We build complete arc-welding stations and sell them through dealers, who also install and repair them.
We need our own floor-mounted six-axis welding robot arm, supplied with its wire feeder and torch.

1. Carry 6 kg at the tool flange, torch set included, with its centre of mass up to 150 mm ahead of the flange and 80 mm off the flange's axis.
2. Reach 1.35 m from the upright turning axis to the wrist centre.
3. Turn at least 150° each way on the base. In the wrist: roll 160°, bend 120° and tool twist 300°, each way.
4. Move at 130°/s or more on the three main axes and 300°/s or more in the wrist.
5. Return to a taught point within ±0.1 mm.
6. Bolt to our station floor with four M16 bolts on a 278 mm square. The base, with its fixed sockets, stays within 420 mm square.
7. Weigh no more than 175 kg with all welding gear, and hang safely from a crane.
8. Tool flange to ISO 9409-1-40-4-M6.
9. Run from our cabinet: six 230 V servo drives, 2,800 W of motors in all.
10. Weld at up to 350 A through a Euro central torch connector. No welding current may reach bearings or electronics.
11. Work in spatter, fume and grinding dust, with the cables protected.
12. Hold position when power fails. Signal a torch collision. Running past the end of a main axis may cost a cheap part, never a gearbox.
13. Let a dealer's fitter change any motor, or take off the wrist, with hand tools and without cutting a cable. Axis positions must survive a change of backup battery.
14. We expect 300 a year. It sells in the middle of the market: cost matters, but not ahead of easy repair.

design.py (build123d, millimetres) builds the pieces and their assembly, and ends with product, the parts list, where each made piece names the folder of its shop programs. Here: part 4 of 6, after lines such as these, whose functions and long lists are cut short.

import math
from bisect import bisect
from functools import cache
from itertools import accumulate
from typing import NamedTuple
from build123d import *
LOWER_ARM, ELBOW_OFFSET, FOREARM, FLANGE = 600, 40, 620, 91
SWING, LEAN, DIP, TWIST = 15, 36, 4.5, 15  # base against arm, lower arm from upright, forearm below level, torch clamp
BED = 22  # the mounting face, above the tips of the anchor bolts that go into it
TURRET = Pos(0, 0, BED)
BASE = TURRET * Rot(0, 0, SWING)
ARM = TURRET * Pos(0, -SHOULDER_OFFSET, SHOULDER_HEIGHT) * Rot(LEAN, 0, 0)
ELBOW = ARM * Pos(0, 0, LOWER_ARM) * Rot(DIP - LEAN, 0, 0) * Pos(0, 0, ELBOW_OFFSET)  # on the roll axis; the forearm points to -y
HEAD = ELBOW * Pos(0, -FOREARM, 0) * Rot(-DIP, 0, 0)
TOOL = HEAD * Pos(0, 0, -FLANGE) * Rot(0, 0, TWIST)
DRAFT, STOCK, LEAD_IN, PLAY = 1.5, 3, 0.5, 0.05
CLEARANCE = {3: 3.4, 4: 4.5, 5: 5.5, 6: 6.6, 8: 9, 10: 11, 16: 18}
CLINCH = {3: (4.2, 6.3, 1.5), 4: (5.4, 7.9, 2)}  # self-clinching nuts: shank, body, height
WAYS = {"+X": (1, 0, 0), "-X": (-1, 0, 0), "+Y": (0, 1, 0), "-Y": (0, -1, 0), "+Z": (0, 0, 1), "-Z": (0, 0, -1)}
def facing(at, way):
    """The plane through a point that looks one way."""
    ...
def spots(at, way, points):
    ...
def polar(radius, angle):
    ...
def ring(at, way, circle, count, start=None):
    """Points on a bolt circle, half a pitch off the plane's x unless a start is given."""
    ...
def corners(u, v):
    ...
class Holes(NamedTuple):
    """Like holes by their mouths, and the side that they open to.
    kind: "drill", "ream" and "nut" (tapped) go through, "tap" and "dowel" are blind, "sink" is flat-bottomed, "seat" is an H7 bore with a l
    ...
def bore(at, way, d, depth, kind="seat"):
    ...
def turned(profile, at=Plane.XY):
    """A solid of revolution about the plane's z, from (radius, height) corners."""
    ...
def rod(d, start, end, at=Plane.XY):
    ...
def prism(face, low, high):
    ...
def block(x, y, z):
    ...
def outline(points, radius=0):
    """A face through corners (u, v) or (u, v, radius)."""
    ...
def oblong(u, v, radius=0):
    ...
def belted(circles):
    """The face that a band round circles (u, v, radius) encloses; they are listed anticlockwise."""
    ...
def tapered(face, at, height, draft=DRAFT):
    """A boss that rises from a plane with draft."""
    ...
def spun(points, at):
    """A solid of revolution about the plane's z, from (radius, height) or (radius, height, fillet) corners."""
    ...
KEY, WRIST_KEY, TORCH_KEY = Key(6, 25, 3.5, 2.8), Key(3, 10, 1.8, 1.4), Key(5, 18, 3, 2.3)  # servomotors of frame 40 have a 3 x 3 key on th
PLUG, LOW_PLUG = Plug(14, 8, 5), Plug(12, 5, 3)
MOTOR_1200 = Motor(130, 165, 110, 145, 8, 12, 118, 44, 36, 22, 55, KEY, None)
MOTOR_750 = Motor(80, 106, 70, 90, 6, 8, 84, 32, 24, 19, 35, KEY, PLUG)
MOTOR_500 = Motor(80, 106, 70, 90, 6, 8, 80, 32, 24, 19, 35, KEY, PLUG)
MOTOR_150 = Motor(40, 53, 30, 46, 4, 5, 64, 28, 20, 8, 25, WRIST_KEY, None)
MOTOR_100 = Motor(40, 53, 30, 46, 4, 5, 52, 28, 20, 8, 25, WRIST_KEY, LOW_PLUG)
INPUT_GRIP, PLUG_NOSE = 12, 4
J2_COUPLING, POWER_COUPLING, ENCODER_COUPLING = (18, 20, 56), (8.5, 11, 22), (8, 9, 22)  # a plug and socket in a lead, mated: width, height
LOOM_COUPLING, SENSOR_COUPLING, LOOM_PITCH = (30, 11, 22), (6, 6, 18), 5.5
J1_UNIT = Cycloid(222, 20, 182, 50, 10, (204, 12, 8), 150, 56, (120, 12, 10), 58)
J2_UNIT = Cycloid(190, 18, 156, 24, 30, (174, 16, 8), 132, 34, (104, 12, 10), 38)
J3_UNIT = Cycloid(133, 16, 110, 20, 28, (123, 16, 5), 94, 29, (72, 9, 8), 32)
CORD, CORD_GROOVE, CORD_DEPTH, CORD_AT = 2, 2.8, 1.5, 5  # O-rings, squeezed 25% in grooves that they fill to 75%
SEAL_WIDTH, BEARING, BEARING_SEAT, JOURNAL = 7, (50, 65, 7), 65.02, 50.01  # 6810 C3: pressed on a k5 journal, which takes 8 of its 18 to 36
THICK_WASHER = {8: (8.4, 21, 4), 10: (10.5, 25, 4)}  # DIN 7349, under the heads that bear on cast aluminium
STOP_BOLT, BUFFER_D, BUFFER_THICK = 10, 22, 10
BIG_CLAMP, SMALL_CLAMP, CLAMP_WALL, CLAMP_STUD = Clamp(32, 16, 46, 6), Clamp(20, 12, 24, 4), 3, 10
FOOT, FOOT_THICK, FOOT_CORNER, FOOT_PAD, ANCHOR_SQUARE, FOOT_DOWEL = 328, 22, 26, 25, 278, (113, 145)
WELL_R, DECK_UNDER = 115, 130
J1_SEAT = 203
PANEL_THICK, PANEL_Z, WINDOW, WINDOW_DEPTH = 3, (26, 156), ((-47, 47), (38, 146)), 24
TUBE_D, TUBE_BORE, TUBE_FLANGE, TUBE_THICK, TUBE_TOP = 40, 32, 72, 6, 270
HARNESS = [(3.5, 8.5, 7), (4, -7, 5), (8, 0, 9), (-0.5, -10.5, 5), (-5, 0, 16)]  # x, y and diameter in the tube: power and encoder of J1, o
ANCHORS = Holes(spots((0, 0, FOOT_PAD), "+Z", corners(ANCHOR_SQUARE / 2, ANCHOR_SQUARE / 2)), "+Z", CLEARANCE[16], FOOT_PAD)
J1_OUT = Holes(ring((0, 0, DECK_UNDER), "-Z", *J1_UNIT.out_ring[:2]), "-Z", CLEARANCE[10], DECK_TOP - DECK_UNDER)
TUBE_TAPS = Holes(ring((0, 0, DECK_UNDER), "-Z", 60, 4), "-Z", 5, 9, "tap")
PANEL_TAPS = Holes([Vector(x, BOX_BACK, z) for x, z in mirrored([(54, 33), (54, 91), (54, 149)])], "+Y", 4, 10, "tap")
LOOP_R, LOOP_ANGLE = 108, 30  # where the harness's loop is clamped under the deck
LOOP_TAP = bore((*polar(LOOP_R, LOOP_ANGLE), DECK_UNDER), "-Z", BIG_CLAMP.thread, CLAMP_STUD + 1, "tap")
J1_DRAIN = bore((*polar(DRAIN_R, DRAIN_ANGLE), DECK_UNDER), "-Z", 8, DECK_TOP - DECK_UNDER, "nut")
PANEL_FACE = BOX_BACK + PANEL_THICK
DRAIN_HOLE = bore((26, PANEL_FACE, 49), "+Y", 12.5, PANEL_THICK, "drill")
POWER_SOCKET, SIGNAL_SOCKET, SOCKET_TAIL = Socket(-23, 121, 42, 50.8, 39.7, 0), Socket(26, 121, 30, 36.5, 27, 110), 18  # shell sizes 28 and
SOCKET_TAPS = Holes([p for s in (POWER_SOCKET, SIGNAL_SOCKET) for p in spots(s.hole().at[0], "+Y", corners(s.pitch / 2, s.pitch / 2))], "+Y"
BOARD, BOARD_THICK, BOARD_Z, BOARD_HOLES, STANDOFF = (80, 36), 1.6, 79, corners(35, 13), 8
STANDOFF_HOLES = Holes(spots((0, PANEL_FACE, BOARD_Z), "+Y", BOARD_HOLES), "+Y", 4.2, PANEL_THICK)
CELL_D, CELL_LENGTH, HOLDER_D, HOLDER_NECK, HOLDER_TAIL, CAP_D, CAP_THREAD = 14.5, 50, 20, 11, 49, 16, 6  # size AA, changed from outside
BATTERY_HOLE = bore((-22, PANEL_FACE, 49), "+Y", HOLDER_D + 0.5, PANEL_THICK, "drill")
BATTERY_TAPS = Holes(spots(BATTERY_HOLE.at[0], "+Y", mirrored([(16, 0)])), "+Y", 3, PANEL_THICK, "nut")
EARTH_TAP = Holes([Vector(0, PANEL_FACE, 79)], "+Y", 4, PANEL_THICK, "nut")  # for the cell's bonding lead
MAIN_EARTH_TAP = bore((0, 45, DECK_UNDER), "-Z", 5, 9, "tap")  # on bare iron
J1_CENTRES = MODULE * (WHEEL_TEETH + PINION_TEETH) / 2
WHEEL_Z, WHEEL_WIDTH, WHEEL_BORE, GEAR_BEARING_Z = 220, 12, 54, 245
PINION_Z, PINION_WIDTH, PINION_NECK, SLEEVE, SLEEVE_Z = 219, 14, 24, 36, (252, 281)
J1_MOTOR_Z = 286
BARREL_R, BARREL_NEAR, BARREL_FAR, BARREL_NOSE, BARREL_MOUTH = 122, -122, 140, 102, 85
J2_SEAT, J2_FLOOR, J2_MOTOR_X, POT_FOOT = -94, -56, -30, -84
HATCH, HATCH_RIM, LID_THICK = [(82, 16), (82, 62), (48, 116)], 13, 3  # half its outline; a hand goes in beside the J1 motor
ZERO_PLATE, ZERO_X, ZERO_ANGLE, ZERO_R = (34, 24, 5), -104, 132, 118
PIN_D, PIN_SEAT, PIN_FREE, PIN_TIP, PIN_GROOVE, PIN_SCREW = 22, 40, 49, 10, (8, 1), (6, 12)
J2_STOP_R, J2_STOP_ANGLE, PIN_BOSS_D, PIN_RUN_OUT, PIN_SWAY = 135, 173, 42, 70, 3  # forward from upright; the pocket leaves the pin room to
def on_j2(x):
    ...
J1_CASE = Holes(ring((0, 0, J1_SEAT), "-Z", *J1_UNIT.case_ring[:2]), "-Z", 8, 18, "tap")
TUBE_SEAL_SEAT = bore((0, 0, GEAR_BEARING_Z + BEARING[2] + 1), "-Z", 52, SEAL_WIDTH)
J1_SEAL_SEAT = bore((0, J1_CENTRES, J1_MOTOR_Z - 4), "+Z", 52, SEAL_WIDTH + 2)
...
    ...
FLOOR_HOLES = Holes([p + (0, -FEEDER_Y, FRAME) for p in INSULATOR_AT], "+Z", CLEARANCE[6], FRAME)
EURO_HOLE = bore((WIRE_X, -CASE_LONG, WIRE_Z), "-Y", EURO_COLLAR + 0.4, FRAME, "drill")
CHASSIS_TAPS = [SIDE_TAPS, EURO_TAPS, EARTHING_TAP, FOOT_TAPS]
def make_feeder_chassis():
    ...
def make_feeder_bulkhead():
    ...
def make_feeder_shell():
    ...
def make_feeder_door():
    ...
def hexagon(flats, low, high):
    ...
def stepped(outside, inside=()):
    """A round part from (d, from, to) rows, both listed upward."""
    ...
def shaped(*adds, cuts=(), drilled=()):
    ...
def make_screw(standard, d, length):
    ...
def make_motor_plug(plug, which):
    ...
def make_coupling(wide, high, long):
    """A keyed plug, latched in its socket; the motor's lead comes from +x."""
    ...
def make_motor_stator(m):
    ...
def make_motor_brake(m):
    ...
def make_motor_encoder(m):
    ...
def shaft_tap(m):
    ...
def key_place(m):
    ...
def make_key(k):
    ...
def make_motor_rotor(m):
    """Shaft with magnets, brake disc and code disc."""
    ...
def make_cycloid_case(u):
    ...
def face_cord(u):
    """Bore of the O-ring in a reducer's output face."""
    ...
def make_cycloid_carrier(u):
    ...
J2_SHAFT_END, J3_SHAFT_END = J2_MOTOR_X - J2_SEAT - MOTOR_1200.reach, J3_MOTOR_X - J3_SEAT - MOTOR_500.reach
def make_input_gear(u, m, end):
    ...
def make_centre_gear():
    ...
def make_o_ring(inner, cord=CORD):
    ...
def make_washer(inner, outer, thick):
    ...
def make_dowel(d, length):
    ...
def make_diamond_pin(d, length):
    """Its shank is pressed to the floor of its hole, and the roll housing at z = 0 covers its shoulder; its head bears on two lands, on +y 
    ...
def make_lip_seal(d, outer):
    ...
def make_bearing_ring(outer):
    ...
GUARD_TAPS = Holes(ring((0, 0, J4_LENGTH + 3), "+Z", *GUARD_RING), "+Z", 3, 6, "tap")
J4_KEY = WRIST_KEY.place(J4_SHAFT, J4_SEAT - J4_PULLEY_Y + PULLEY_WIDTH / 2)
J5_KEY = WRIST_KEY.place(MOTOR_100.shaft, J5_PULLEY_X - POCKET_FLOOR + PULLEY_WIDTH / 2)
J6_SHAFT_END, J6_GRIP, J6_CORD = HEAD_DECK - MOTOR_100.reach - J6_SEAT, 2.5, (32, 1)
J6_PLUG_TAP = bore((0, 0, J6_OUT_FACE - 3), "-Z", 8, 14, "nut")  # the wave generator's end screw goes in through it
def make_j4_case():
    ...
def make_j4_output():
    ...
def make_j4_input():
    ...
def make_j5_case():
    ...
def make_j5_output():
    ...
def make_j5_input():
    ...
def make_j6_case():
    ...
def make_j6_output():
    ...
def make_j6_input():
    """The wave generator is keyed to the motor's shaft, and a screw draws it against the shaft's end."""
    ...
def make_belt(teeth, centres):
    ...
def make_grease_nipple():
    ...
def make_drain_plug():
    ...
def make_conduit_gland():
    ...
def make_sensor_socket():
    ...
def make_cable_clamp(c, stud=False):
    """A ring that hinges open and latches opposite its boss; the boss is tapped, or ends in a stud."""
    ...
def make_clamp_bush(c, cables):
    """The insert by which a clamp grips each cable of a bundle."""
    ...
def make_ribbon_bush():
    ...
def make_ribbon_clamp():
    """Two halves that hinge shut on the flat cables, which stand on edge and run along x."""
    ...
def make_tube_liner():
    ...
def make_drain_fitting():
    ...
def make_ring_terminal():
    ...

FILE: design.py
def make_base_socket(s):
    half = s.square / 2
    screws = Holes(spots((0, 0, 3), "+Z", corners(s.pitch / 2, s.pitch / 2)), "+Z", CLEARANCE[3], 3)
    keyway = Rot(0, 0, s.key) * block((-1.5, 1.5), (s.d / 2 - 4, s.d / 2 - 1), (8, 22))
    return shaped(prism(oblong((-half, half), (-half, half), 4), 0, 3), rod(s.d, -SOCKET_TAIL, 22), cuts=[rod(s.d - 5, 8, 22), keyway], drilled=[screws])


CELL_TOP = HOLDER_NECK - CAP_THREAD


def make_battery_holder():
    """A tube with a sprung contact at its foot; the cap's contact comes down its wall to the second lead."""
    ears = Holes([Vector(p.X - BATTERY_HOLE.at[0].X, 0, 3) for p in BATTERY_TAPS.at], "+Z", CLEARANCE[3], 3)
    flange = [prism(belted([(0, 0, HOLDER_D / 2 + 2.5), (p.X, 0, 4.5)]), 0, 3) for p in ears.at]
    foot = CELL_TOP - CELL_LENGTH
    room = stepped([(CELL_D + 0.5, foot - 2, CELL_TOP), (CAP_D, CELL_TOP, HOLDER_NECK)]) - block((-2, HOLDER_D / 2), (-2, 2), (foot - 0.3, foot))
    return shaped(rod(HOLDER_D, -HOLDER_TAIL, HOLDER_NECK), *flange, cuts=[room], drilled=[ears])


def make_battery_cap():
    top = HOLDER_NECK + 9
    flutes = [Pos(p) * rod(3, HOLDER_NECK, top) for p in ring((0, 0, 0), "+Z", HOLDER_D + 5, 12)]
    return shaped(stepped([(CAP_D, CELL_TOP, HOLDER_NECK), (HOLDER_D + 4, HOLDER_NECK, top)]), cuts=flutes)


def make_battery():
    return rod(CELL_D, CELL_TOP - CELL_LENGTH, CELL_TOP)


def make_grommet(hole, inner):
    return stepped([(hole.d + 4, -FRAME - 2, -FRAME), (hole.d, -FRAME, 0), (hole.d + 4, 0, 2)], [(inner, -FRAME - 2, 2)])


def make_sensor_body():
    screws = Holes([p - (0, 0, 4) for p in SENSOR_TAPS.at], "-Z", CLEARANCE[3], 4)
    top = -ADAPTER_THICK
    case = stepped([(SENSOR_D, -60, -34), (SENSOR_D - 1, -34, -32), (SENSOR_D, -32, top - 4), (ADAPTER_D, top - 4, top), (2 * shaft(SENSOR_PILOT), top, top + 3)])
    return shaped(case, Rot(0, 0, -45) * rod(10, 20, 33, facing((0, 0, -28), "+X")), drilled=[screws])


def make_sensor_boot():
    return spun([(0, -81), (14, -81), (18, -78, 2), (18, -67), (SENSOR_D / 2, -67), (SENSOR_D / 2, -60), (0, -60)], Plane.XY)


def make_sensor_band():
    return shaped(stepped([(SENSOR_D + 2, -66, -61)], [(SENSOR_D, -66, -61)]), Rot(0, 0, 195) * block((SENSOR_D / 2, SENSOR_D / 2 + 3), (-5, 5), (-66, -61)))


def torch_key(d):
    return Rot(0, 0, 180) * TORCH_KEY.place(d, CLAMP_TOP - CLAMP_HIGH / 2)


def make_sensor_stem():
    stem = stepped([(8, CLAMP_TOP - CLAMP_HIGH - 4, CLAMP_TOP - CLAMP_HIGH), (2 * shaft(SENSOR_STEM), CLAMP_TOP - CLAMP_HIGH, CLAMP_TOP), (26, CLAMP_TOP, -81)])
    return shaped(stem, cuts=[torch_key(SENSOR_STEM) * make_key(TORCH_KEY)])


TORCH_TIP = Pos(0, 0, TORCH_KNEE) * Rot(0, TORCH_BEND, 0)


def make_torch_body():
    under = CLAMP_TOP - CLAMP_HIGH
    with BuildPart() as torch:
        with BuildLine() as neck:
            FilletPolyline((0, 0, under - 20), (0, 0, TORCH_KNEE), (TORCH_TIP * Pos(0, 0, -36)).position, radius=90)
        with BuildSketch(Plane.XY.offset(under - 20)):
            Circle(TORCH_NECK / 2)
        sweep(path=neck.line)
        add(stepped([(34, under - 22, under - BUSH_PROUD), (2 * shaft(TORCH_D), under - BUSH_PROUD, -10)]))
        add(torch_key(TORCH_D) * make_key(TORCH_KEY), mode=Mode.SUBTRACT)
    return torch.part


def make_torch_sleeve():
    grip = TORCH_D / 2 - 0.4
    return turned([(grip, -55), (TORCH_D / 2 + 1.5, -55), (18, -5), (18, 5), (0, 5), (0, -10), (grip, -10)])


def make_tip_holder():
    return stepped([(6, 4 - TORCH_REACH, -74), (11, -74, -48), (20, -48, -36)])


def make_gas_nozzle():
    return turned([(9.5, -48), (9.5, 18 - TORCH_REACH), (8, -TORCH_REACH), (6.5, -TORCH_REACH), (8, 18 - TORCH_REACH), (8, -54), (5.5, -54), (5.5, -48)])


PLUG_X = 44


def make_sensor_plug():
    return prism(oblong((PLUG_X - 12, PLUG_X + 34), (3, 13), 2), CLAMP_TOP, CLAMP_TOP + 9)


def make_cable_tie():
    inside = [(-CLAMP_WIDE / 2, CLAMP_TOP - CLAMP_HIGH), (CLAMP_WIDE / 2, CLAMP_TOP - CLAMP_HIGH), (CLAMP_WIDE / 2, CLAMP_TOP + 9), (3, CLAMP_TOP + 9), (-CLAMP_WIDE / 2, CLAMP_TOP)]
    loop = outline(inside).outer_wire()
    head = block((PLUG_X + 21, PLUG_X + 27), (-CLAMP_WIDE / 2 - 5, -CLAMP_WIDE / 2 - 0.5), (CLAMP_TOP - 7, CLAMP_TOP - 1))
    return shaped(Solid.extrude(Plane.YZ.offset(PLUG_X + 22) * Face(loop.offset_2d(1.2), [loop]), (4, 0, 0)), head)


INSULATOR_TAPS = [bore((0, 0, 0), "-Z", 6, 9, "nut"), bore((0, 0, INSULATOR[1]), "+Z", 6, 9, "nut")]
ROLLS, WIRE_LINE = corners(22, 15.1), WIRE_X - WEB_X - DRIVE_BUSH[3]


def make_insulator():
    return shaped(rod(INSULATOR[0], 0, INSULATOR[1]), drilled=INSULATOR_TAPS)


def make_feed_drive():
    """Feed plate with its gear motor, wire guides and pressure arms; it stands on its bushes at z = 0."""
    line = WIRE_LINE
    screws = Holes([Vector(p.Y - DRIVE_Y, p.Z - WIRE_Z, 6) for p in DRIVE_HOLES.at], "+Z", CLEARANCE[5], 6)
    studs = [Pos(u, v) * rod(10, 6, line + 6) for u, v in ROLLS]
    guides = [block((u - 5, u + 5), (-6, 6), (6, line + 6)) for u in (-48, 48)]
    arms = [block((-40, 40), (32, 40), (6, line + 6)), *[rod(14, 40, 78, facing((u, 0, line - 6), "+Y")) for u in (-30, 30)]]
    return shaped(prism(oblong((-56, 56), (-42, 42), 6), 0, 6), rod(60, -74, 0), *studs, *guides, *arms, cuts=[rod(2, -60, 60, facing((0, 0, line), "+X"))], drilled=[screws])


def make_feed_roll():
    return turned([(5, -6), (15, -6), (15, -0.7), (14.4, 0), (15, 0.7), (15, 6), (5, 6)])


def make_euro_socket():
    end = -EURO_SHOULDER - EURO_STEM
    return shaped(stepped([(TERMINAL, end, -EURO_SHOULDER), (EURO_CORE, -EURO_SHOULDER, 30)]), hexagon(*EURO_HEXAGON), cuts=[rod(2, end, 30)])


STUD_TAP = bore((0, 0, -CURRENT_STUD[1]), "-Z", TERMINAL, 17, "tap")


def make_current_stud():
    d, thread = CURRENT_STUD
    return shaped(stepped([(d, -thread, 0), (30, 0, 20)]), drilled=[STUD_TAP])


def lug_barrel(angle, reach):
    return Pos(reach, 0, PALM_THICK / 2) * Rot(0, 90 - angle, 0)


def make_cable_lug(angle, reach):
    """Its palm lies on z = 0 with the eye at the origin; the cable is crimped in its barrel."""
    d, long = LUG_BARREL
    barrel = turned([(0, 0), (1.5, 0), (d / 2, 6), (d / 2, long), (d / 2 - 2, long), (d / 2 - 2, 9), (0, 9)])
    return shaped(prism(belted([(0, 0, PALM / 2), (reach - 3, 0, d / 2 + 1)]), 0, PALM_THICK), lug_barrel(angle, reach) * barrel, cuts=[rod(TERMINAL_WASHER[0], 0, PALM_THICK)])


def make_socket_flange():
    """Carries the torch socket's brass core through the wall in a collar; the plug's nut is screwed on to it."""
    screws = Holes([Vector(0, p.Z - WIRE_Z, 4) for p in EURO_TAPS.at], "+Z", CLEARANCE[4], 4)
    ears = [prism(belted([(0, 0, 26), (0, p.Y, 6)]), 0, 4) for p in screws.at]
    return shaped(stepped([(EURO_COLLAR, -10, 0), (40, 0, 12), (44, 12, 34)]), *ears, cuts=[rod(EURO_CORE, -10, 34), hexagon(*EURO_HEXAGON)], drilled=[screws])


def make_bulkhead_fitting(d, length, way=0, tail=0, thread=12):
    """A coupling, stud or socket that a lock nut holds in a wall."""
    return stepped([(9, -thread - tail, -thread)] * bool(tail) + [(12, -thread, 0), (d, 0, length)], [(way, -thread - tail, length)] * bool(way))


def make_water_coupling():
    """A quick coupling, whose nose stands out of its release sleeve."""
    return shaped(make_bulkhead_fitting(14, 24, 8), spun([(6, 0), (9.5, 0), (9.5, 15, 1.5), (6, 15)], Plane.XY))


def make_bush(inner, neck, flange, thick):
    """Its flange lies on a sheet at z = 0, and its neck goes through the sheet into the cap."""
    return stepped([(neck, -FRAME - BUSH_LAP, 0), (flange, 0, thick)], [(inner, -FRAME - BUSH_LAP, thick)])


def make_bush_cap(inner, neck, flange, thick):
    return stepped([(flange, 0, thick)], [(neck + 0.2, 0, BUSH_LAP + 0.3), (inner, BUSH_LAP + 0.3, thick)])


LATCH_HEAD, LATCH_SHANK, LATCH_PEG = 5, 10, 7


def make_latch_housing():
    with BuildPart() as housing:
        add(make_bulkhead_fitting(20, LATCH_HEAD, 6 + PLAY, thread=LATCH_SHANK))
        with BuildSketch(Plane.XY.offset(LATCH_HEAD)):
            SlotArc(Edge.make_circle(LATCH_PEG, end_angle=LATCH_TURN), 2 + PLAY)
        extrude(amount=-2.5, mode=Mode.SUBTRACT)
    return housing.part


def make_latch_wing():
    """A wave spring inside the housing keeps it where it is turned."""
    low = LATCH_HEAD + PLAY
    spindle = stepped([(6, -LATCH_SHANK - PLAY, low), (18, low, low + 3)])
    return shaped(spindle, block((-2, 2), (-2, 2), (-LATCH_SHANK - 2, 0)), prism(oblong((-2.5, 2.5), (-17, 17), 2), low + 2, low + 16), Pos(LATCH_PEG, 0) * rod(2, low - 2, low))


def make_latch_cam():
    """Cranked, so that its tongue lies behind the chassis's lip."""
    back, lip = -LATCH_SHANK - 2, -SKIN - FRAME - PLAY
    legs = [block((-5, 5), (-14, 6), (back, -LATCH_SHANK - PLAY)), block((-5, 5), (-14, -12), (back, lip)), prism(oblong((-5, 5), (-25, -12), 1.5), lip - 2, lip)]
    return shaped(*legs, cuts=[block((-2, 2), (-2, 2), (back, 0))])


def make_nut(d, flats, high):
    return shaped(hexagon(flats, 0, high), cuts=[rod(d, 0, high)])


def make_nyloc_nut():
    return shaped(hexagon(8, 0, 4.7), turned([(0, 4.7), (3.75, 4.7), (3.2, 6.2), (0, 6.2)]), cuts=[rod(5, 0, 7)])


def make_clinch_nut(d):
    shank, wide, high = CLINCH[d]
    return stepped([(shank, -0.9, 0), (wide, 0, high)], [(d, -0.9, high)])


def make_gas_valve():
    """Solenoid valve that screws on to the gas nipple in place of a nut."""
    return shaped(block((-11, 11), (-11, 11), (0, 34)), rod(22, 11, 40, facing((0, 0, 20), "+Y")), cuts=[rod(12, 0, 12), rod(4, 0, 34)])


def make_hinge_leaf(side):
    """The fixed leaf (-1) has the outer knuckles and the pin, the door's leaf (1) the middle knuckle. Wide open, they lie on each other."""
    wide, long, high = HINGE
    pin = facing((0, 0, high), "+Y")
    screws = Holes(spots((0, 0, high), "+Z", [(side * (DOOR_TAPS.at[0].X - DOOR_SPLIT), y) for y in (-8, 8)]), "+Z", CLEARANCE[3], high)
    middle, outer = [(-6.9, 6.9)], [(-long / 2, -7), (7, long / 2)]
    own, other = (middle, outer) if side > 0 else (outer, middle)
    leaf = prism(outline([(side * 0.2, -long / 2, 0), (side * wide / 2, -long / 2, 3), (side * wide / 2, long / 2, 3), (side * 0.2, long / 2, 0)]), 0, high)
    leaf = leaf.cut(*[rod(8.4, a - 0.1, b + 0.1, pin) for a, b in other])
    knuckles = [rod(8, a, b, pin) for a, b in own] + [rod(3, -8, 8, pin)] * (side < 0)
    return shaped(leaf, *knuckles, cuts=[rod(3.1, -8, 8, pin)] * (side > 0), drilled=[screws, screws.sunk(6, HINGE_SINK)])


def make_door_seal():
    """Stuck to the bulkhead; the closed door lies on it."""
    long, high = CASE_LONG - FRAME, CASE_HIGH - SKIN
    return block((WEB_X, WEB_X + DOOR_SEAL), (-long, long), (high - DOOR_SEAL, high))


def make_rubber_foot():
    return stepped([(20, 0, 16)], [(CLEARANCE[4], 0, 6), (9, 6, 16)])


def make_tie_mount():
    return shaped(block((-14, 14), (-14, 14), (0, 1.5)), tapered(oblong((-12, 12), (-12, 12)), Plane.XY.offset(1.5), 4, 60), cuts=[block((-14, 14), (-2.5, 2.5), (2.5, 4))])


# ================================================================ where the drive units sit
def at(frame, point, way, turn=0):
    return frame * facing(point, way).location * Rot(0, 0, turn)


J1_CASE_AT, J1_OUT_AT = TURRET * Pos(0, 0, J1_SEAT), BASE * Pos(0, 0, J1_SEAT)
J2_CASE_AT, J2_OUT_AT = at(TURRET, on_j2(J2_SEAT), "+X"), at(ARM, (J2_SEAT, 0, 0), "+X")
J3_CASE_AT, J3_OUT_AT = at(ELBOW, on_j3(J3_SEAT), "+X", 180), at(ARM, (J3_SEAT, 0, LOWER_ARM), "+X")
J4_AT = at(ELBOW, (0, J4_SEAT, 0), "-Y")
J5_CASE_AT, J5_OUT_AT = at(ELBOW, (POCKET_FLOOR, -FOREARM, 0), "+X"), at(HEAD, (POCKET_FLOOR, 0, 0), "+X")
J6_CASE_AT, J6_OUT_AT = HEAD * Pos(0, 0, J6_SEAT), TOOL * Pos(0, 0, FLANGE + J6_SEAT)
J1_DRIVE = at(TURRET, (0, J1_CENTRES, J1_MOTOR_Z), "-Z", -90)
J2_DRIVE, J3_DRIVE = at(TURRET, on_j2(J2_MOTOR_X), "-X"), at(ELBOW, on_j3(J3_MOTOR_X), "-X", 180)
SMALL_ROTORS = [ELBOW * J4_MOTOR, ELBOW * J5_MOTOR, at(HEAD, (0, 0, HEAD_DECK), "-Z")]

SMALL_DRIVES = [place * Rot(0, 0, turn) for place, turn in zip(SMALL_ROTORS, (180, 90, 90))]
WRIST_KEYS_AT = [*[place * key_place(MOTOR_100) for place in SMALL_ROTORS], J4_AT * J4_KEY, J5_CASE_AT * J5_KEY]
DIAMOND_AT = ELBOW * Plane(ROLL_DOWELS.at[1], x_dir=ROLL_DOWELS.at[0] - ROLL_DOWELS.at[1], z_dir=WAYS[ROLL_DOWELS.way]).location
GUARD_AT = J4_AT * Pos(0, 0, GUARD_TAPS.at[0].Z) * Rot(180, 0, 0)
PLUGS_AT = [[place * m.outlet(which).location for place, m in ((J1_DRIVE, MOTOR_750), (J3_DRIVE, MOTOR_500))] for which in (0, 1)]
LOW_PLUGS_AT = [[place * MOTOR_100.outlet(which).location for place in SMALL_DRIVES[1:]] for which in (0, 1)]
COUPLINGS_AT = {  # power and encoder: J2's under the turret lid, J4's behind the elbow lid, J5's and J6's under the cable cover
    2: [at(TURRET, (0, 26, z), "+Z", 180) for z in (414, 432)], 4: [at(ELBOW, (0, 23, z), "+Y") for z in (55, 65)],
    **{j: [at(ELBOW, (-80, sum(BULGE[0]) / 2, side * z), "-X", 180) for side in (-1, 1)] for j, z in ((5, -4.5), (6, 14))}}
LOOM_COUPLING_AT, SENSOR_COUPLING_AT = at(ELBOW, (0, 23, 34), "+Y"), at(ELBOW, (-90, sum(BULGE[0]) / 2, -3), "-X", 180)
WHEEL_AT, PINION_AT = TURRET * Pos(0, 0, WHEEL_Z) * Rot(0, 0, 90), TURRET * Pos(0, J1_CENTRES, PINION_Z) * Rot(0, 0, 90)
J4_PULLEY_AT, J4_MOTOR_PULLEY_AT = at(ELBOW, (0, J4_PULLEY_Y - PULLEY_WIDTH, 0), "+Y"), at(ELBOW, (0, J4_PULLEY_Y, J4_CENTRES), "-Y")
J5_PULLEYS_AT = [at(ELBOW, (J5_PULLEY_X, J5_MOTOR_Y, 0), "+X"), at(ELBOW, (J5_PULLEY_X + PULLEY_WIDTH, -FOREARM, 0), "-X")]
BELT_EDGE = (PULLEY_WIDTH - BELT_WIDTH) / 2
BEARINGS_AT = [TURRET * Pos(0, 0, GEAR_BEARING_Z), at(ELBOW, (-BEARING_FLOOR - END_FLOAT, -FOREARM, 0), "-X")]
TRUNNION_AT, TUBE_AT = at(HEAD, (-HEAD_HALF, 0, 0), "-X"), BASE * Pos(0, 0, DECK_UNDER)
BOARD_AT, BATTERY_AT = at(BASE, (0, PANEL_FACE - STANDOFF, BOARD_Z), "-Y"), BASE * BATTERY_HOLE.places()[0]
TORCH_AT, FEED_AT = TOOL * Pos(TORCH_OFFSET, 0, 0), at(FEEDER, (WIRE_X - WIRE_LINE, DRIVE_Y, WIRE_Z), "+X")
FRONT_FITTINGS, REAR_FITTINGS = [[FEEDER * p for p in h.places()] for h in (WATER_HOLES, REAR_HOLES)]
INLET_AT, STUD_AT = FEEDER * INLET_HOLE.places(STUD_BUSH[3])[0], FEEDER * CURRENT_HOLE.places(CURRENT_BUSH[3])[0]
EURO_AT, LATCH_AT = FEEDER * EURO_HOLE.places()[0], FEEDER * LATCH_HOLE.places()[0]
LUGS_AT = [STUD_AT * STUD_TAP.places()[0] * Rot(0, 0, 180), at(EURO_AT, (0, 0, -EURO_SHOULDER), "-Z", 90 - SOCKET_LUG_TURN)]
ON_WASHER = Pos(0, 0, PALM_THICK + TERMINAL_WASHER[2])
LOCK_NUTS_AT = [*[FEEDER * p for p in (*WATER_HOLES.behind(), INLET_HOLE.behind()[0] * Pos(0, 0, STUD_BUSH[3]), REAR_HOLES.behind()[1], *LATCH_HOLE.behind())], BASE * DRAIN_HOLE.behind()[0]]
HARNESS_CLAMPS_AT = [at(BASE, LOOP_TAP.at[0], "-Z", 90 - LOOP_ANGLE), at(TURRET, DECK_TAP.at[0], "+Z", DECK_CLAMP_ANGLE)]
CONDUIT_CLAMPS_AT = [ARM * h.behind()[0] * Rot(0, 0, turn) for h, turn in ((SADDLE_CLAMP_HOLE, 90), (ARM_CLAMP_HOLE, -90))]
WRIST_CLAMPS_AT = [ELBOW * h.behind()[0] * Rot(0, 0, 90) for h in (ELBOW_CLAMP_HOLE, FORE_CLAMP_HOLE)]
LOOM_BUSHES_AT = [at(ELBOW, (0, h.at[0].Y, 0), "-Y") for h in (ELBOW_CLAMP_HOLE, FORE_CLAMP_HOLE)]
RIBBON_BUSH_AT, RIBBON_CLAMP_AT = TRUNNION_AT * Pos(0, 0, RIBBON_X - HEAD_HALF - RIBBON_FOLD), at(ELBOW, (-WAY_FLOOR, RIBBON_TAPS.at[0].Y, 0), "-X")
STOPS_AT, BUFFER_AT = [ARM * place for place in J3_STOP_TAPS.places()], at(ARM, (TOP_HUB_FACE, 0, LOWER_ARM), "+X", 90 + BUFFER_ANGLE)
WORLD, WASHER = Location(), (17, 30, 3)


def heading(before, here, after):
    """The way of a cable at a point, along the arc through it and its neighbours."""
    return sum(((b - a) / (b - a).length ** 2 for a, b in ((before, here), (here, after)) if a != b), Vector()).normalized()


def carried(plane, stations):
    """Planes across a bundle at stations (point, way), each following from the last without twist."""
    planes = []
    for origin, way in stations:
        plane = Plane(origin, x_dir=plane.x_dir - (plane.z_dir + way) * (plane.x_dir.dot(way) / (1 + plane.z_dir.dot(way))), z_dir=way)
        planes.append(plane)
    return planes


def bent(place, *bends):
    """Planes across a bundle that leaves a place along its z in arcs (radius, angle, side to which it bends); with negative angles it runs backward."""
    planes = [Plane(place)]
    for radius, angle, side in bends:
        count = math.ceil(abs(angle) / 30)
        for _ in range(count):
            place = place * Rot(0, 0, side) * Pos(radius, 0) * Rot(0, angle / count, 0) * Pos(-radius, 0) * Rot(0, 0, -side)
            planes.append(Plane(place))
    return planes


# Only its two clamps grip the J1 harness. Between them 0.95 m lie free, once round the base and up the lined tube, so 170 degrees twist it by 180 a metre.
LOOP = [(58, -66, 79), (58, -152, 178), (117, -135, 189), (109, -60, 175)]  # from the tube's foot back toward the base's clamp


def to_clamp(planes, clamp):
    return planes + carried(planes[-1], [((clamp * Pos(0, 0, BIG_CLAMP.foot)).position, Plane(clamp).x_dir)])


IN_BASE = to_clamp(bent(TUBE_AT * Pos(0, 0, -TUBE_THICK), *LOOP), HARNESS_CLAMPS_AT[0])[::-1]
IN_TURRET = to_clamp(bent(BASE * Pos(0, 0, TUBE_TOP), (DECK_BOSS + BIG_CLAMP.foot - TUBE_TOP, 90, DECK_CLAMP_ANGLE - SWING)), HARNESS_CLAMPS_AT[1])


def set_screw(teeth, d):
    """Where a pulley's set screw stands, with its tip on the key."""
    return [Pos(d / 2 - WRIST_KEY.sunk + WRIST_KEY.size + SET_SCREW[1], 0, pulley_set(teeth, d).at[0].Z) * Rot(0, 90, 0)]


def motor_screws():
    return PLATE_TAPS.places(MOTOR_100.flange)


HINGES_AT = [Pos(DOOR_SPLIT, y, CASE_HIGH) for y in HINGE_Y]
NUTS = {  # self-clinching, in the feeder's sheets; name: body, sheet, threads
    "Chassis nut": ("elbow", "Feeder chassis", CHASSIS_TAPS), "Bulkhead nut": ("elbow", "Feeder bulkhead", WEB_TAPS),
    "Hinge nut": ("elbow", "Feeder bulkhead", [HINGE_TAPS]), "Door nut": ("door", "Feeder door", [DOOR_TAPS])}
NUTS_AT = {name: [FEEDER * place for taps in row[2] for place in taps.behind()] for name, row in NUTS.items()}

# Screws in the drive train and the stops and all set screws get thread locker, which also seals the end screws of the input gears, the J6 plug and the stud of the turret's clamp.
# The reducers' outputs drive by friction, as their makers rate them: 12.9 screws on steel washers hold twice the peak torque. J6's has a dowel as well.
CAP, BUTTON, GRUB = "ISO4762", "ISO7380", "ISO4026"
SCREWS = {  # name: body, frame, places, standard, thread, length
    "Anchor bolt": ("base", BASE, ANCHORS.places(WASHER[2]), CAP, 16, WASHER[2] + FOOT_PAD + BED),
    "J1 output screw": ("base", BASE, J1_OUT.places(), CAP, 10, 35),
    "Tube screw": ("base", BASE, TUBE_TAPS.places(TUBE_THICK), CAP, 5, 12),
    "Panel screw": ("base", BASE, PANEL_TAPS.places(PANEL_THICK), CAP, 4, 10),
    "Socket screw": ("base", BASE, SOCKET_TAPS.places(3), CAP, 3, 8),
    "Board screw": ("base", BOARD_AT, [Pos(u, v, BOARD_THICK) for u, v in BOARD_HOLES], CAP, 3, 6),
    "Battery screw": ("base", BASE, BATTERY_TAPS.places(3), CAP, 3, 6),
    "Earth screw": ("base", BASE, EARTH_TAP.places(), CAP, 4, 6),
    "Main earth screw": ("base", BASE, MAIN_EARTH_TAP.places(1), CAP, 5, 8),
    "J1 case screw": ("turret", TURRET, J1_CASE.places(J1_UNIT.thick), CAP, 8, 35),
    "Wheel screw": ("J1 gear", WHEEL_AT, WHEEL_SCREWS.places(), CAP, 4, 20),
    "J1 gear screw": ("J1 rotor", J1_DRIVE, shaft_tap(MOTOR_750).places(INPUT_GRIP), CAP, 5, 25),
    "J1 motor screw": ("turret", TURRET, J1_MOTOR_TAPS.places(MOTOR_750.flange), CAP, 6, 20),
    "Turret lid screw": ("turret", TURRET, HATCH_TAPS.places(LID_THICK), CAP, 4, 10),
    "J2 case screw": ("turret", TURRET, J2_CASE.places(J2_UNIT.thick), CAP, 8, 35),
    "J2 motor screw": ("turret", TURRET, J2_MOTOR_TAPS.places(MOTOR_1200.flange), CAP, 8, 25),
    "J2 gear screw": ("J2 rotor", J2_DRIVE, shaft_tap(MOTOR_1200).places(INPUT_GRIP), CAP, 6, 25),
    "Shoulder cap screw": ("turret", TURRET, CAP_TAPS.places(CAP_FLANGE - CAP_SINK), CAP, 5, 14),
    "Zero plate screw": ("turret", TURRET, ZERO_TAPS.places(ZERO_PLATE[2]), BUTTON, 4, 12),
    "Neck screw": ("turret", TURRET, NECK_TAP.places(), CAP, 8, 10),
    "Stop blade screw": ("turret", TURRET, BLADE_HOLES.places(), CAP, STOP_BOLT, 30),
    "Stop pin screw": ("turret", TURRET, PIN_TAP.places(PIN_NECK + PIN_SCREW[1] - PIN_BOSS_D / 2 - 1), GRUB, *PIN_SCREW),
    "Arm stop bolt": ("lower arm", WORLD, STOPS_AT, CAP, STOP_BOLT, 20),
    "Buffer screw": ("lower arm", ARM, BUFFER_TAP.places(BUFFER_THICK), CAP, BUFFER_TAP.d, 20),
    "J2 output screw": ("lower arm", ARM, J2_OUT.places(THICK_WASHER[10][2]), CAP, 10, 40),
    "J3 output screw": ("lower arm", ARM, J3_OUT.places(THICK_WASHER[8][2]), CAP, 8, 40),
    "Cover clamp screw": ("lower arm", ARM, SADDLE_CLAMP_HOLE.places(), BUTTON, 6, 16),
    "Arm clamp screw": ("lower arm", ARM, ARM_CLAMP_HOLE.places(), BUTTON, 6, 25),
    "Transport screw": ("lower arm", ARM, TRANSPORT_TAP.places(), CAP, 8, 10),
    "Elbow clamp screw": ("elbow", ELBOW, ELBOW_CLAMP_HOLE.places(), CAP, 4, 10),
    "Hose cover screw": ("lower arm", ARM, SADDLE_TAPS.places(SADDLE_THICK), BUTTON, 4, 12),
    "J3 case screw": ("elbow", ELBOW, J3_CASE.places(J3_UNIT.thick), CAP, 5, 30),
    "J3 motor screw": ("elbow", ELBOW, J3_MOTOR_TAPS.places(MOTOR_500.flange), CAP, 6, 20),
    "J3 gear screw": ("J3 rotor", J3_DRIVE, shaft_tap(MOTOR_500).places(INPUT_GRIP), CAP, 5, 25),
    "Elbow cap screw": ("elbow", ELBOW, ELBOW_CAP_TAPS.places(ELBOW_CAP[1][1] - CAP_SINK), CAP, 4, 12),
    "Elbow lid screw": ("elbow", ELBOW, BACK_TAPS.places(LID_THICK), CAP, 4, 10),
    "Roll housing screw": ("elbow", ELBOW, ROLL_SINKS.places(-ROLL_SINKS.depth), CAP, 5, 20),
    "J4 case screw": ("elbow", ELBOW, J4_CASE.places(), CAP, 4, 20),
    "Post screw": ("elbow", ELBOW, POST_TAPS.places(POST_LENGTH + PLATE_THICK) + LOOM_POST_TAPS.places(POST_LENGTH + LOOM_SHEET), CAP, 4, 40),
    "J4 motor screw": ("elbow", SMALL_ROTORS[0], motor_screws(), CAP, 4, 10),
    "J4 motor set screw": ("J4 rotor", J4_MOTOR_PULLEY_AT, set_screw(SMALL_TEETH, MOTOR_150.shaft), GRUB, *SET_SCREW),
    "J4 input set screw": ("J4 input", J4_PULLEY_AT, set_screw(J4_TEETH, J4_SHAFT), GRUB, *SET_SCREW),
    "Guard screw": ("forearm", J4_AT, GUARD_TAPS.places(GUARD_THICK), CAP, 3, 10),
    "Forearm clamp screw": ("forearm", ELBOW, FORE_CLAMP_HOLE.places(), BUTTON, 4, 20),
    "J4 output screw": ("forearm", ELBOW, J4_OUT.places(), CAP, 4, 20),
    "J5 case screw": ("forearm", ELBOW, J5_CASE.places(7), CAP, 3, 12),
    "J5 plate screw": ("forearm", ELBOW, J5_PLATE_TAPS.places(PLATE_THICK), CAP, 4, 12),
    "J5 motor screw": ("forearm", SMALL_ROTORS[1], motor_screws(), CAP, 4, 10),
    "J5 motor set screw": ("J5 rotor", J5_PULLEYS_AT[0], set_screw(SMALL_TEETH, MOTOR_100.shaft), GRUB, *SET_SCREW),
    "J5 input set screw": ("J5 input", J5_PULLEYS_AT[1], set_screw(SMALL_TEETH, MOTOR_100.shaft), GRUB, *SET_SCREW),
    "Ribbon clamp screw": ("forearm", ELBOW, RIBBON_TAPS.places(RIBBON_CLAMP[1]), CAP, 3, 10),
    "Cable cover screw": ("forearm", ELBOW, NEAR_TAPS.places(6), CAP, 3, 12),
    "Belt cover screw": ("forearm", ELBOW, FAR_TAPS.places(6), CAP, 3, 12),
    "J5 output screw": ("head", HEAD, J5_OUT.places(PRESSURE_RING[2]), CAP, 4, 12),
    "Trunnion screw": ("head", HEAD, TRUNNION_TAPS.places(TRUNNION_LENGTH - TRUNNION_SINKS.depth), CAP, 3, 14),
    "J6 case screw": ("head", HEAD, J6_CASE.places(20), CAP, 3, 25),
    "J6 motor screw": ("head", HEAD, J6_MOTOR_TAPS.places(MOTOR_100.flange), CAP, 4, 12),
    "Head lid screw": ("head", HEAD, LID_SCREWS.places(-LID_SINKS.depth), CAP, 3, 10),
    "Nose plate screw": ("head", HEAD, NOSE_TAP.places(NOSE_PLATE[2]), BUTTON, 3, 6),
    "J6 end screw": ("J6 rotor", SMALL_ROTORS[2], shaft_tap(MOTOR_100).places(J6_GRIP), CAP, 3, 8),
    "J6 plug": ("tool", J6_OUT_AT, J6_PLUG_TAP.places(), GRUB, 8, 8),
    "J6 output screw": ("tool", TOOL, J6_OUT.places(), CAP, 3, 10),
    "Adapter screw": ("tool", TOOL, ADAPTER_SCREWS.places(-ADAPTER_SINKS.depth), CAP, 6, 12),
    "Sensor screw": ("tool", TOOL, SENSOR_TAPS.places(4), CAP, 3, 12),
    "Clamp screw": ("tool", TOOL, CLAMP_SCREWS.places(-CLAMP_SINKS.depth), CAP, 5, 22),
    "Bracket screw": ("elbow", ELBOW, FEEDER_TAPS.places(SPACER_THICK + BRACKET_THICK), CAP, 6, 25),
    "Insulator screw": ("elbow", ELBOW, INSULATOR_HOLES.places(), CAP, 6, 10),
    "Chassis screw": ("elbow", FEEDER, FLOOR_HOLES.places(), CAP, 6, 10),
    "Front screw": ("elbow", FEEDER, WEB_TAPS[0].places(FRAME) + EARTHING_TAP.places(), BUTTON, 4, 6),
    "Rear screw": ("elbow", FEEDER, WEB_TAPS[1].places(FRAME), BUTTON, 4, 6),
    "Feed drive screw": ("elbow", FEEDER, DRIVE_HOLES.places(DRIVE_BUSH[3] + 6), CAP, 5, 25),
    "Torch socket screw": ("elbow", FEEDER, EURO_TAPS.places(4), BUTTON, 4, 8),
    "Terminal screw": ("elbow", LUGS_AT[0], [ON_WASHER], CAP, TERMINAL, 20),
    "Shell screw": ("elbow", FEEDER, SIDE_TAPS.places(SKIN), BUTTON, 4, 6),
    "Hinge screw": ("elbow", FEEDER, HINGE_TAPS.places(SKIN + HINGE[2] - HINGE_SINK), CAP, 3, 10),
    "Door screw": ("door", FEEDER, DOOR_TAPS.places(HINGE[2] - HINGE_SINK), CAP, 3, 8),
    "Foot screw": ("elbow", FEEDER, FOOT_TAPS.places(6), CAP, 4, 10),
}


def placed(part, frame, places):
    return [frame * place * part for place in places]


def screws(name):
    _, frame, places, *size = SCREWS[name]
    return placed(make_screw(*size), frame, places)


if __name__ == "__main__":
    nipple, plug, gland, key, motor_seal = make_grease_nipple(), make_drain_plug(), make_conduit_gland(), make_key(KEY), make_lip_seal(SLEEVE, J1_SEAL_SEAT.d)
    assembly = Compound(children=[
        BASE * make_base(),  # Base-1
        *placed(make_washer(*WASHER), BASE, ANCHORS.places()),  # Anchor washer
        BASE * make_connector_plate(),  # Connector plate-1
        BASE * POWER_SOCKET.hole().places()[0] * make_base_socket(POWER_SOCKET),  # Power socket-1
        BASE * SIGNAL_SOCKET.hole().places()[0] * make_base_socket(SIGNAL_SOCKET),  # Signal socket-1
        BASE * J1_DRAIN.places()[0] * make_drain_fitting(),  # Drain fitting-1
        BASE * DRAIN_HOLE.places()[0] * make_bulkhead_fitting(17, 18, 5),  # Drain coupling-1
        *placed(stepped([(4.2, 0, STANDOFF)], [(3, 0, STANDOFF)]), BASE, [p * Rot(180, 0, 0) for p in STANDOFF_HOLES.places()]),  # Standoff
        BOARD_AT * make_backup_board(),  # Backup board-1
        BATTERY_AT * make_battery_holder(),  # Battery holder-1
        BATTERY_AT * make_battery_cap(),  # Battery cap-1
        BATTERY_AT * make_battery(),  # Encoder battery-1
        TUBE_AT * make_cable_tube(),  # Cable tube-1
        TUBE_AT * Pos(0, 0, CORD_AT) * make_o_ring(TUBE_D - 2 * CORD_DEPTH),  # Tube ring-1
        *placed(make_tube_liner(), TUBE_AT, [Pos(0, 0, -TUBE_THICK) * Rot(180, 0, 0), Pos(0, 0, TUBE_LENGTH)]),  # Tube liner
        *placed(make_cable_clamp(BIG_CLAMP, True), WORLD, HARNESS_CLAMPS_AT),  # Harness clamp
        *placed(make_clamp_bush(BIG_CLAMP, HARNESS), WORLD, [IN_BASE[0].location, IN_TURRET[-1].location]),  # Harness bush
        *placed(make_cable_clamp(BIG_CLAMP), WORLD, CONDUIT_CLAMPS_AT),  # Conduit clamp
        *placed(make_cable_clamp(SMALL_CLAMP), WORLD, WRIST_CLAMPS_AT),  # Cable clamp

        *placed(make_clamp_bush(SMALL_CLAMP, [(*polar(LOOM_R, angle), d) for angle, d in LOOM]), WORLD, LOOM_BUSHES_AT),  # Loom bush
        *placed(make_motor_plug(PLUG, 0), WORLD, PLUGS_AT[0]),  # Power plug
        *placed(make_motor_plug(PLUG, 1), WORLD, PLUGS_AT[1]),  # Encoder plug
        *placed(make_motor_plug(LOW_PLUG, 0), WORLD, LOW_PLUGS_AT[0]),  # Wrist power plug
        *placed(make_motor_plug(LOW_PLUG, 1), WORLD, LOW_PLUGS_AT[1]),  # Wrist encoder plug
        COUPLINGS_AT[2][0] * make_coupling(*J2_COUPLING),  # J2 connector-1
        *placed(make_coupling(*POWER_COUPLING), WORLD, [COUPLINGS_AT[j][0] for j in (4, 5, 6)]),  # Power connector
        *placed(make_coupling(*ENCODER_COUPLING), WORLD, [COUPLINGS_AT[j][1] for j in (2, 4, 5, 6)]),  # Encoder connector
        LOOM_COUPLING_AT * make_coupling(*LOOM_COUPLING),  # Loom connector-1
        SENSOR_COUPLING_AT * make_coupling(*SENSOR_COUPLING),  # Sensor connector-1
        BUFFER_AT * make_stop_buffer(),  # Stop buffer-1
        BASE * MAIN_EARTH_TAP.places()[0] * make_ring_terminal(),  # Earth terminal-1
        J1_OUT_AT * make_cycloid_carrier(J1_UNIT),  # J1 reducer carrier-1
        J1_CASE_AT * make_cycloid_case(J1_UNIT),  # J1 reducer case-1
        J1_CASE_AT * Rot(0, 0, 90) * make_centre_gear(),  # J1 centre gear-1
        J1_CASE_AT * Pos(0, 0, CORD_AT) * make_o_ring(J1_UNIT.pilot - 2 * CORD_DEPTH),  # J1 case ring-1
        J1_OUT_AT * Pos(0, 0, CORD_DEPTH - CORD / 2 - J1_UNIT.output) * make_o_ring(face_cord(J1_UNIT)),  # J1 face ring-1
        WHEEL_AT * make_j1_wheel(),  # J1 wheel-1
        PINION_AT * make_j1_pinion(),  # J1 pinion-1
        *placed(make_bearing_ring(True), WORLD, BEARINGS_AT),  # Bearing outer ring
        *placed(make_bearing_ring(False), WORLD, BEARINGS_AT),  # Bearing inner ring
        TURRET * TUBE_SEAL_SEAT.places(-TUBE_SEAL_SEAT.depth)[0] * make_lip_seal(TUBE_D, TUBE_SEAL_SEAT.d),  # Tube seal-1
        TURRET * J1_SEAL_SEAT.places(-2)[0] * Rot(180, 0, 0) * motor_seal,  # Motor seal-1
        TURRET * J2_SEAL_SEAT.places(-2)[0] * Rot(180, 0, 0) * motor_seal,  # Motor seal-2
        ELBOW * J3_SEAL_SEAT.places(-2)[0] * Rot(180, 0, 0) * make_lip_seal(J3_UNIT.hollow - 2, J3_SEAL_SEAT.d),  # J3 motor seal-1
        TURRET * make_turret(),  # Turret-1
        J1_DRIVE * make_motor_stator(MOTOR_750),  # J1 stator-1
        J1_DRIVE * make_motor_rotor(MOTOR_750),  # J1 rotor-1
        J1_DRIVE * make_motor_brake(MOTOR_750),  # J1 brake-1
        J1_DRIVE * make_motor_encoder(MOTOR_750),  # J1 encoder-1
        TURRET * make_turret_lid(),  # Turret lid-1
        TURRET * make_zero_plate(),  # Zero plate-1
        TURRET * make_j1_stop_blade(),  # J1 stop blade-1
        TURRET * PIN_HOLE.places()[0] * make_j2_stop_pin(),  # J2 stop pin-1
        *[place * nipple for place in (TURRET * J1_GREASE[0].places()[0], *[ARM * h.places()[0] for h in HUB_GREASE])],  # Grease nipple
        *[frame * h.places()[0] * plug for frame, h in ((TURRET, J1_GREASE[1]), (TURRET, J2_DRAIN), (ELBOW, J3_DRAIN))],  # Drain plug
        *[place * gland for place in (TURRET * TURRET_GLAND_TAP.places()[0], ELBOW * ELBOW_GLAND_TAP.places()[0])],  # Conduit gland
        J2_CASE_AT * make_cycloid_case(J2_UNIT),  # J2 reducer case-1
        J2_OUT_AT * make_cycloid_carrier(J2_UNIT),  # J2 reducer carrier-1
        J2_CASE_AT * make_input_gear(J2_UNIT, MOTOR_1200, J2_SHAFT_END),  # J2 input gear-1
        J2_CASE_AT * Pos(0, 0, CORD_AT) * make_o_ring(J2_UNIT.pilot - 2 * CORD_DEPTH),  # J2 case ring-1
        J2_OUT_AT * Pos(0, 0, CORD_DEPTH - CORD / 2 - J2_UNIT.output) * make_o_ring(face_cord(J2_UNIT)),  # J2 face ring-1
        J2_DRIVE * make_motor_stator(MOTOR_1200),  # J2 stator-1
        J2_DRIVE * make_motor_rotor(MOTOR_1200),  # J2 rotor-1
        J2_DRIVE * make_motor_brake(MOTOR_1200),  # J2 brake-1
        J2_DRIVE * make_motor_encoder(MOTOR_1200),  # J2 encoder-1
        *[place * key_place(m) * key for place, m in ((J2_DRIVE, MOTOR_1200), (J3_DRIVE, MOTOR_500), (J1_DRIVE, MOTOR_750))],  # Key
        at(TURRET, on_j2(BARREL_FAR), "+X") * make_shoulder_cap(),  # Shoulder cap-1
        ARM * make_lower_arm(),  # Lower arm-1
        ARM * make_hose_cover(),  # Hose cover-1
        *placed(make_washer(*THICK_WASHER[10]), ARM, J2_OUT.places()),  # J2 washer
        *placed(make_washer(*THICK_WASHER[8]), ARM, J3_OUT.places()),  # J3 washer
        ELBOW * make_elbow_housing(),  # Elbow housing-1
        J3_CASE_AT * make_cycloid_case(J3_UNIT),  # J3 reducer case-1
        J3_OUT_AT * make_cycloid_carrier(J3_UNIT),  # J3 reducer carrier-1
        J3_CASE_AT * make_input_gear(J3_UNIT, MOTOR_500, J3_SHAFT_END),  # J3 input gear-1
        J3_CASE_AT * Pos(0, 0, CORD_AT) * make_o_ring(J3_UNIT.pilot - 2 * CORD_DEPTH),  # J3 case ring-1
        J3_OUT_AT * Pos(0, 0, CORD_DEPTH - CORD / 2 - J3_UNIT.output) * make_o_ring(face_cord(J3_UNIT)),  # J3 face ring-1
        J3_DRIVE * make_motor_stator(MOTOR_500),  # J3 stator-1
        J3_DRIVE * make_motor_rotor(MOTOR_500),  # J3 rotor-1
        J3_DRIVE * make_motor_brake(MOTOR_500),  # J3 brake-1
        J3_DRIVE * make_motor_encoder(MOTOR_500),  # J3 encoder-1
        at(ELBOW, on_j3(ELBOW_FAR), "+X") * make_elbow_cap(),  # Elbow cap-1
        ELBOW * make_elbow_lid(),  # Elbow lid-1
        ELBOW * make_roll_housing(),  # Roll housing-1
        J4_AT * make_j4_case(),  # J4 reducer case-1
        J4_AT * make_j4_output(),  # J4 flexspline-1
        J4_AT * make_j4_input(),  # J4 wave generator-1
        J4_PULLEY_AT * make_j4_pulley(),  # J4 pulley-1
        GUARD_AT * make_guard_tube(),  # Guard tube-1
        GUARD_AT * Rot(180, 0, 0) * make_washer(*COIL_SLEEVE),  # Coil sleeve-1
        at(ELBOW, (0, J4_PULLEY_Y - BELT_EDGE, 0), "-Y", 90) * make_belt(J4_TEETH, J4_CENTRES),  # J4 belt-1
        *placed(make_motor_post(), ELBOW, POST_TAPS.places() + LOOM_POST_TAPS.places()),  # Motor post
        ELBOW * make_loom_bracket(),  # Loom bracket-1
        SMALL_ROTORS[0] * make_j4_motor_plate(),  # J4 motor plate-1
        SMALL_DRIVES[0] * make_motor_stator(MOTOR_150),  # J4 stator-1
        SMALL_ROTORS[0] * make_motor_rotor(MOTOR_150),  # J4 rotor-1
        SMALL_DRIVES[0] * make_motor_brake(MOTOR_150),  # J4 brake-1
        SMALL_DRIVES[0] * make_motor_encoder(MOTOR_150),  # J4 encoder-1
        *placed(make_key(WRIST_KEY), WORLD, WRIST_KEYS_AT),  # Wrist key
        *placed(make_motor_stator(MOTOR_100), WORLD, SMALL_DRIVES[1:]),  # Wrist stator
        *placed(make_motor_rotor(MOTOR_100), WORLD, SMALL_ROTORS[1:]),  # Wrist rotor
        *placed(make_motor_brake(MOTOR_100), WORLD, SMALL_DRIVES[1:]),  # Wrist brake
        *placed(make_motor_encoder(MOTOR_100), WORLD, SMALL_DRIVES[1:]),  # Wrist encoder
        ELBOW * make_forearm(),  # Forearm-1
        ELBOW * SENSOR_SOCKET_TAP.places()[0] * make_sensor_socket(),  # Sensor socket-1
        SMALL_ROTORS[1] * make_j5_motor_plate(),  # J5 motor plate-1
        *placed(make_small_pulley(), WORLD, [J4_MOTOR_PULLEY_AT, *J5_PULLEYS_AT]),  # Small pulley
        at(ELBOW, (J5_PULLEY_X + BELT_EDGE, -FOREARM, 0), "+X") * make_belt(SMALL_TEETH, J5_CENTRES),  # J5 belt-1
        J5_CASE_AT * make_j5_case(),  # J5 reducer case-1
        J5_OUT_AT * make_j5_output(),  # J5 flexspline-1
        J5_CASE_AT * make_j5_input(),  # J5 wave generator-1
        ELBOW * make_cable_cover(),  # Cable cover-1
        ELBOW * make_belt_cover(),  # Belt cover-1
        HEAD * make_wrist_head(),  # Wrist head-1
        TRUNNION_AT * make_trunnion(),  # Trunnion-1
        RIBBON_BUSH_AT * make_ribbon_bush(),  # Ribbon bush-1
        TRUNNION_AT * Pos(0, 0, TRUNNION_LENGTH) * make_washer(*SLIP_WASHER),  # Slip washer-1
        BEARINGS_AT[1] * Pos(0, 0, BEARING[2]) * Rot(0, 0, CUP_ANGLE) * make_ribbon_cup(),  # Ribbon cup-1
        RIBBON_CLAMP_AT * make_ribbon_clamp(),  # Ribbon clamp-1
        HEAD * make_head_lid(),  # Head lid-1
        at(HEAD, (J5_OUT.at[0].X, 0, 0), "-X") * make_pressure_ring(),  # Pressure ring-1
        HEAD * make_nose_plate(),  # Nose plate-1
        at(HEAD, (0, 0, J6_SEAT + SEAL_WIDTH), "-Z") * make_lip_seal(MOTOR_100.shaft, J6_MOTOR_SEAT.d),  # J6 motor seal-1
        J6_CASE_AT * Pos(0, 0, -J6_CORD[1] / 4) * make_o_ring(*J6_CORD),  # J6 case ring-1
        J6_CASE_AT * make_j6_case(),  # J6 reducer case-1
        J6_OUT_AT * make_j6_output(),  # J6 flexspline-1
        J6_CASE_AT * make_j6_input(),  # J6 wave generator-1
        TOOL * make_tool_flange(),  # Tool flange-1
        TOOL * J6_REAMED.places(-J6_DOWEL[1])[0] * make_dowel(*J6_DOWEL),  # J6 dowel-1
        *placed(make_dowel(*DOWEL), WORLD, [frame * h.places(-DOWEL[1] / 2)[0] for frame, h in ((TOOL, FLANGE_DOWEL), (ELBOW, ROLL_DOWELS))]),  # Dowel
        DIAMOND_AT * make_diamond_pin(*DOWEL),  # Diamond pin-1
        TOOL * make_sensor_adapter(),  # Sensor adapter-1
        TOOL * make_sensor_body(),  # Sensor body-1
        TOOL * make_sensor_boot(),  # Sensor boot-1
        TOOL * make_sensor_band(),  # Sensor band-1
        TOOL * make_sensor_stem(),  # Sensor stem-1
        TOOL * make_torch_clamp(),  # Torch clamp-1
        TOOL * torch_key(SENSOR_STEM) * make_key(TORCH_KEY),  # Torch key-1
        TORCH_AT * torch_key(TORCH_D) * make_insulating_key(),  # Insulating key-1
        TORCH_AT * Pos(0, 0, CLAMP_TOP - CLAMP_HIGH) * make_torch_bush(),  # Torch bush-1
        TOOL * make_sensor_plug(),  # Sensor plug-1
        TOOL * make_cable_tie(),  # Cable tie-1
        TORCH_AT * make_torch_body(),  # Torch body-1
        TORCH_AT * make_torch_sleeve(),  # Torch sleeve-1
        TORCH_AT * TORCH_TIP * make_tip_holder(),  # Tip holder-1
        TORCH_AT * TORCH_TIP * make_gas_nozzle(),  # Gas nozzle-1
        ELBOW * make_feeder_spacer(),  # Feeder spacer-1
        ELBOW * make_feeder_bracket(),  # Feeder bracket-1
        *placed(make_insulator(), ELBOW, [Pos(p + (0, 0, BRACKET_THICK)) for p in INSULATOR_HOLES.at]),  # Insulator
        FEEDER * make_feeder_chassis(),  # Feeder chassis-1
        FEEDER * make_feeder_bulkhead(),  # Feeder bulkhead-1
        FEEDER * make_feeder_shell(),  # Feeder shell-1
        FEEDER * make_feeder_door(),  # Feeder door-1
        FEEDER * make_door_seal(),  # Door seal-1
        LATCH_AT * make_latch_housing(),  # Latch housing-1
        LATCH_AT * make_latch_wing(),  # Latch wing-1
        LATCH_AT * make_latch_cam(),  # Latch cam-1
        *placed(make_hinge_leaf(-1), FEEDER, HINGES_AT),  # Fixed leaf
        *placed(make_hinge_leaf(1), FEEDER, HINGES_AT),  # Door leaf
        *placed(make_clinch_nut(4), WORLD, NUTS_AT["Chassis nut"]),  # Chassis nut
        *placed(make_clinch_nut(4), WORLD, NUTS_AT["Bulkhead nut"]),  # Bulkhead nut
        *placed(make_clinch_nut(3), WORLD, NUTS_AT["Hinge nut"]),  # Hinge nut
        *placed(make_clinch_nut(3), WORLD, NUTS_AT["Door nut"]),  # Door nut
        *placed(make_rubber_foot(), FEEDER, FOOT_TAPS.places()),  # Feeder foot
        FEED_AT * make_feed_drive(),  # Feed drive-1
        *placed(make_feed_roll(), FEED_AT, [Pos(u, v, WIRE_LINE) for u, v in ROLLS]),  # Feed roll
        *placed(make_bush(*DRIVE_BUSH), FEEDER, DRIVE_HOLES.places()),  # Drive bush
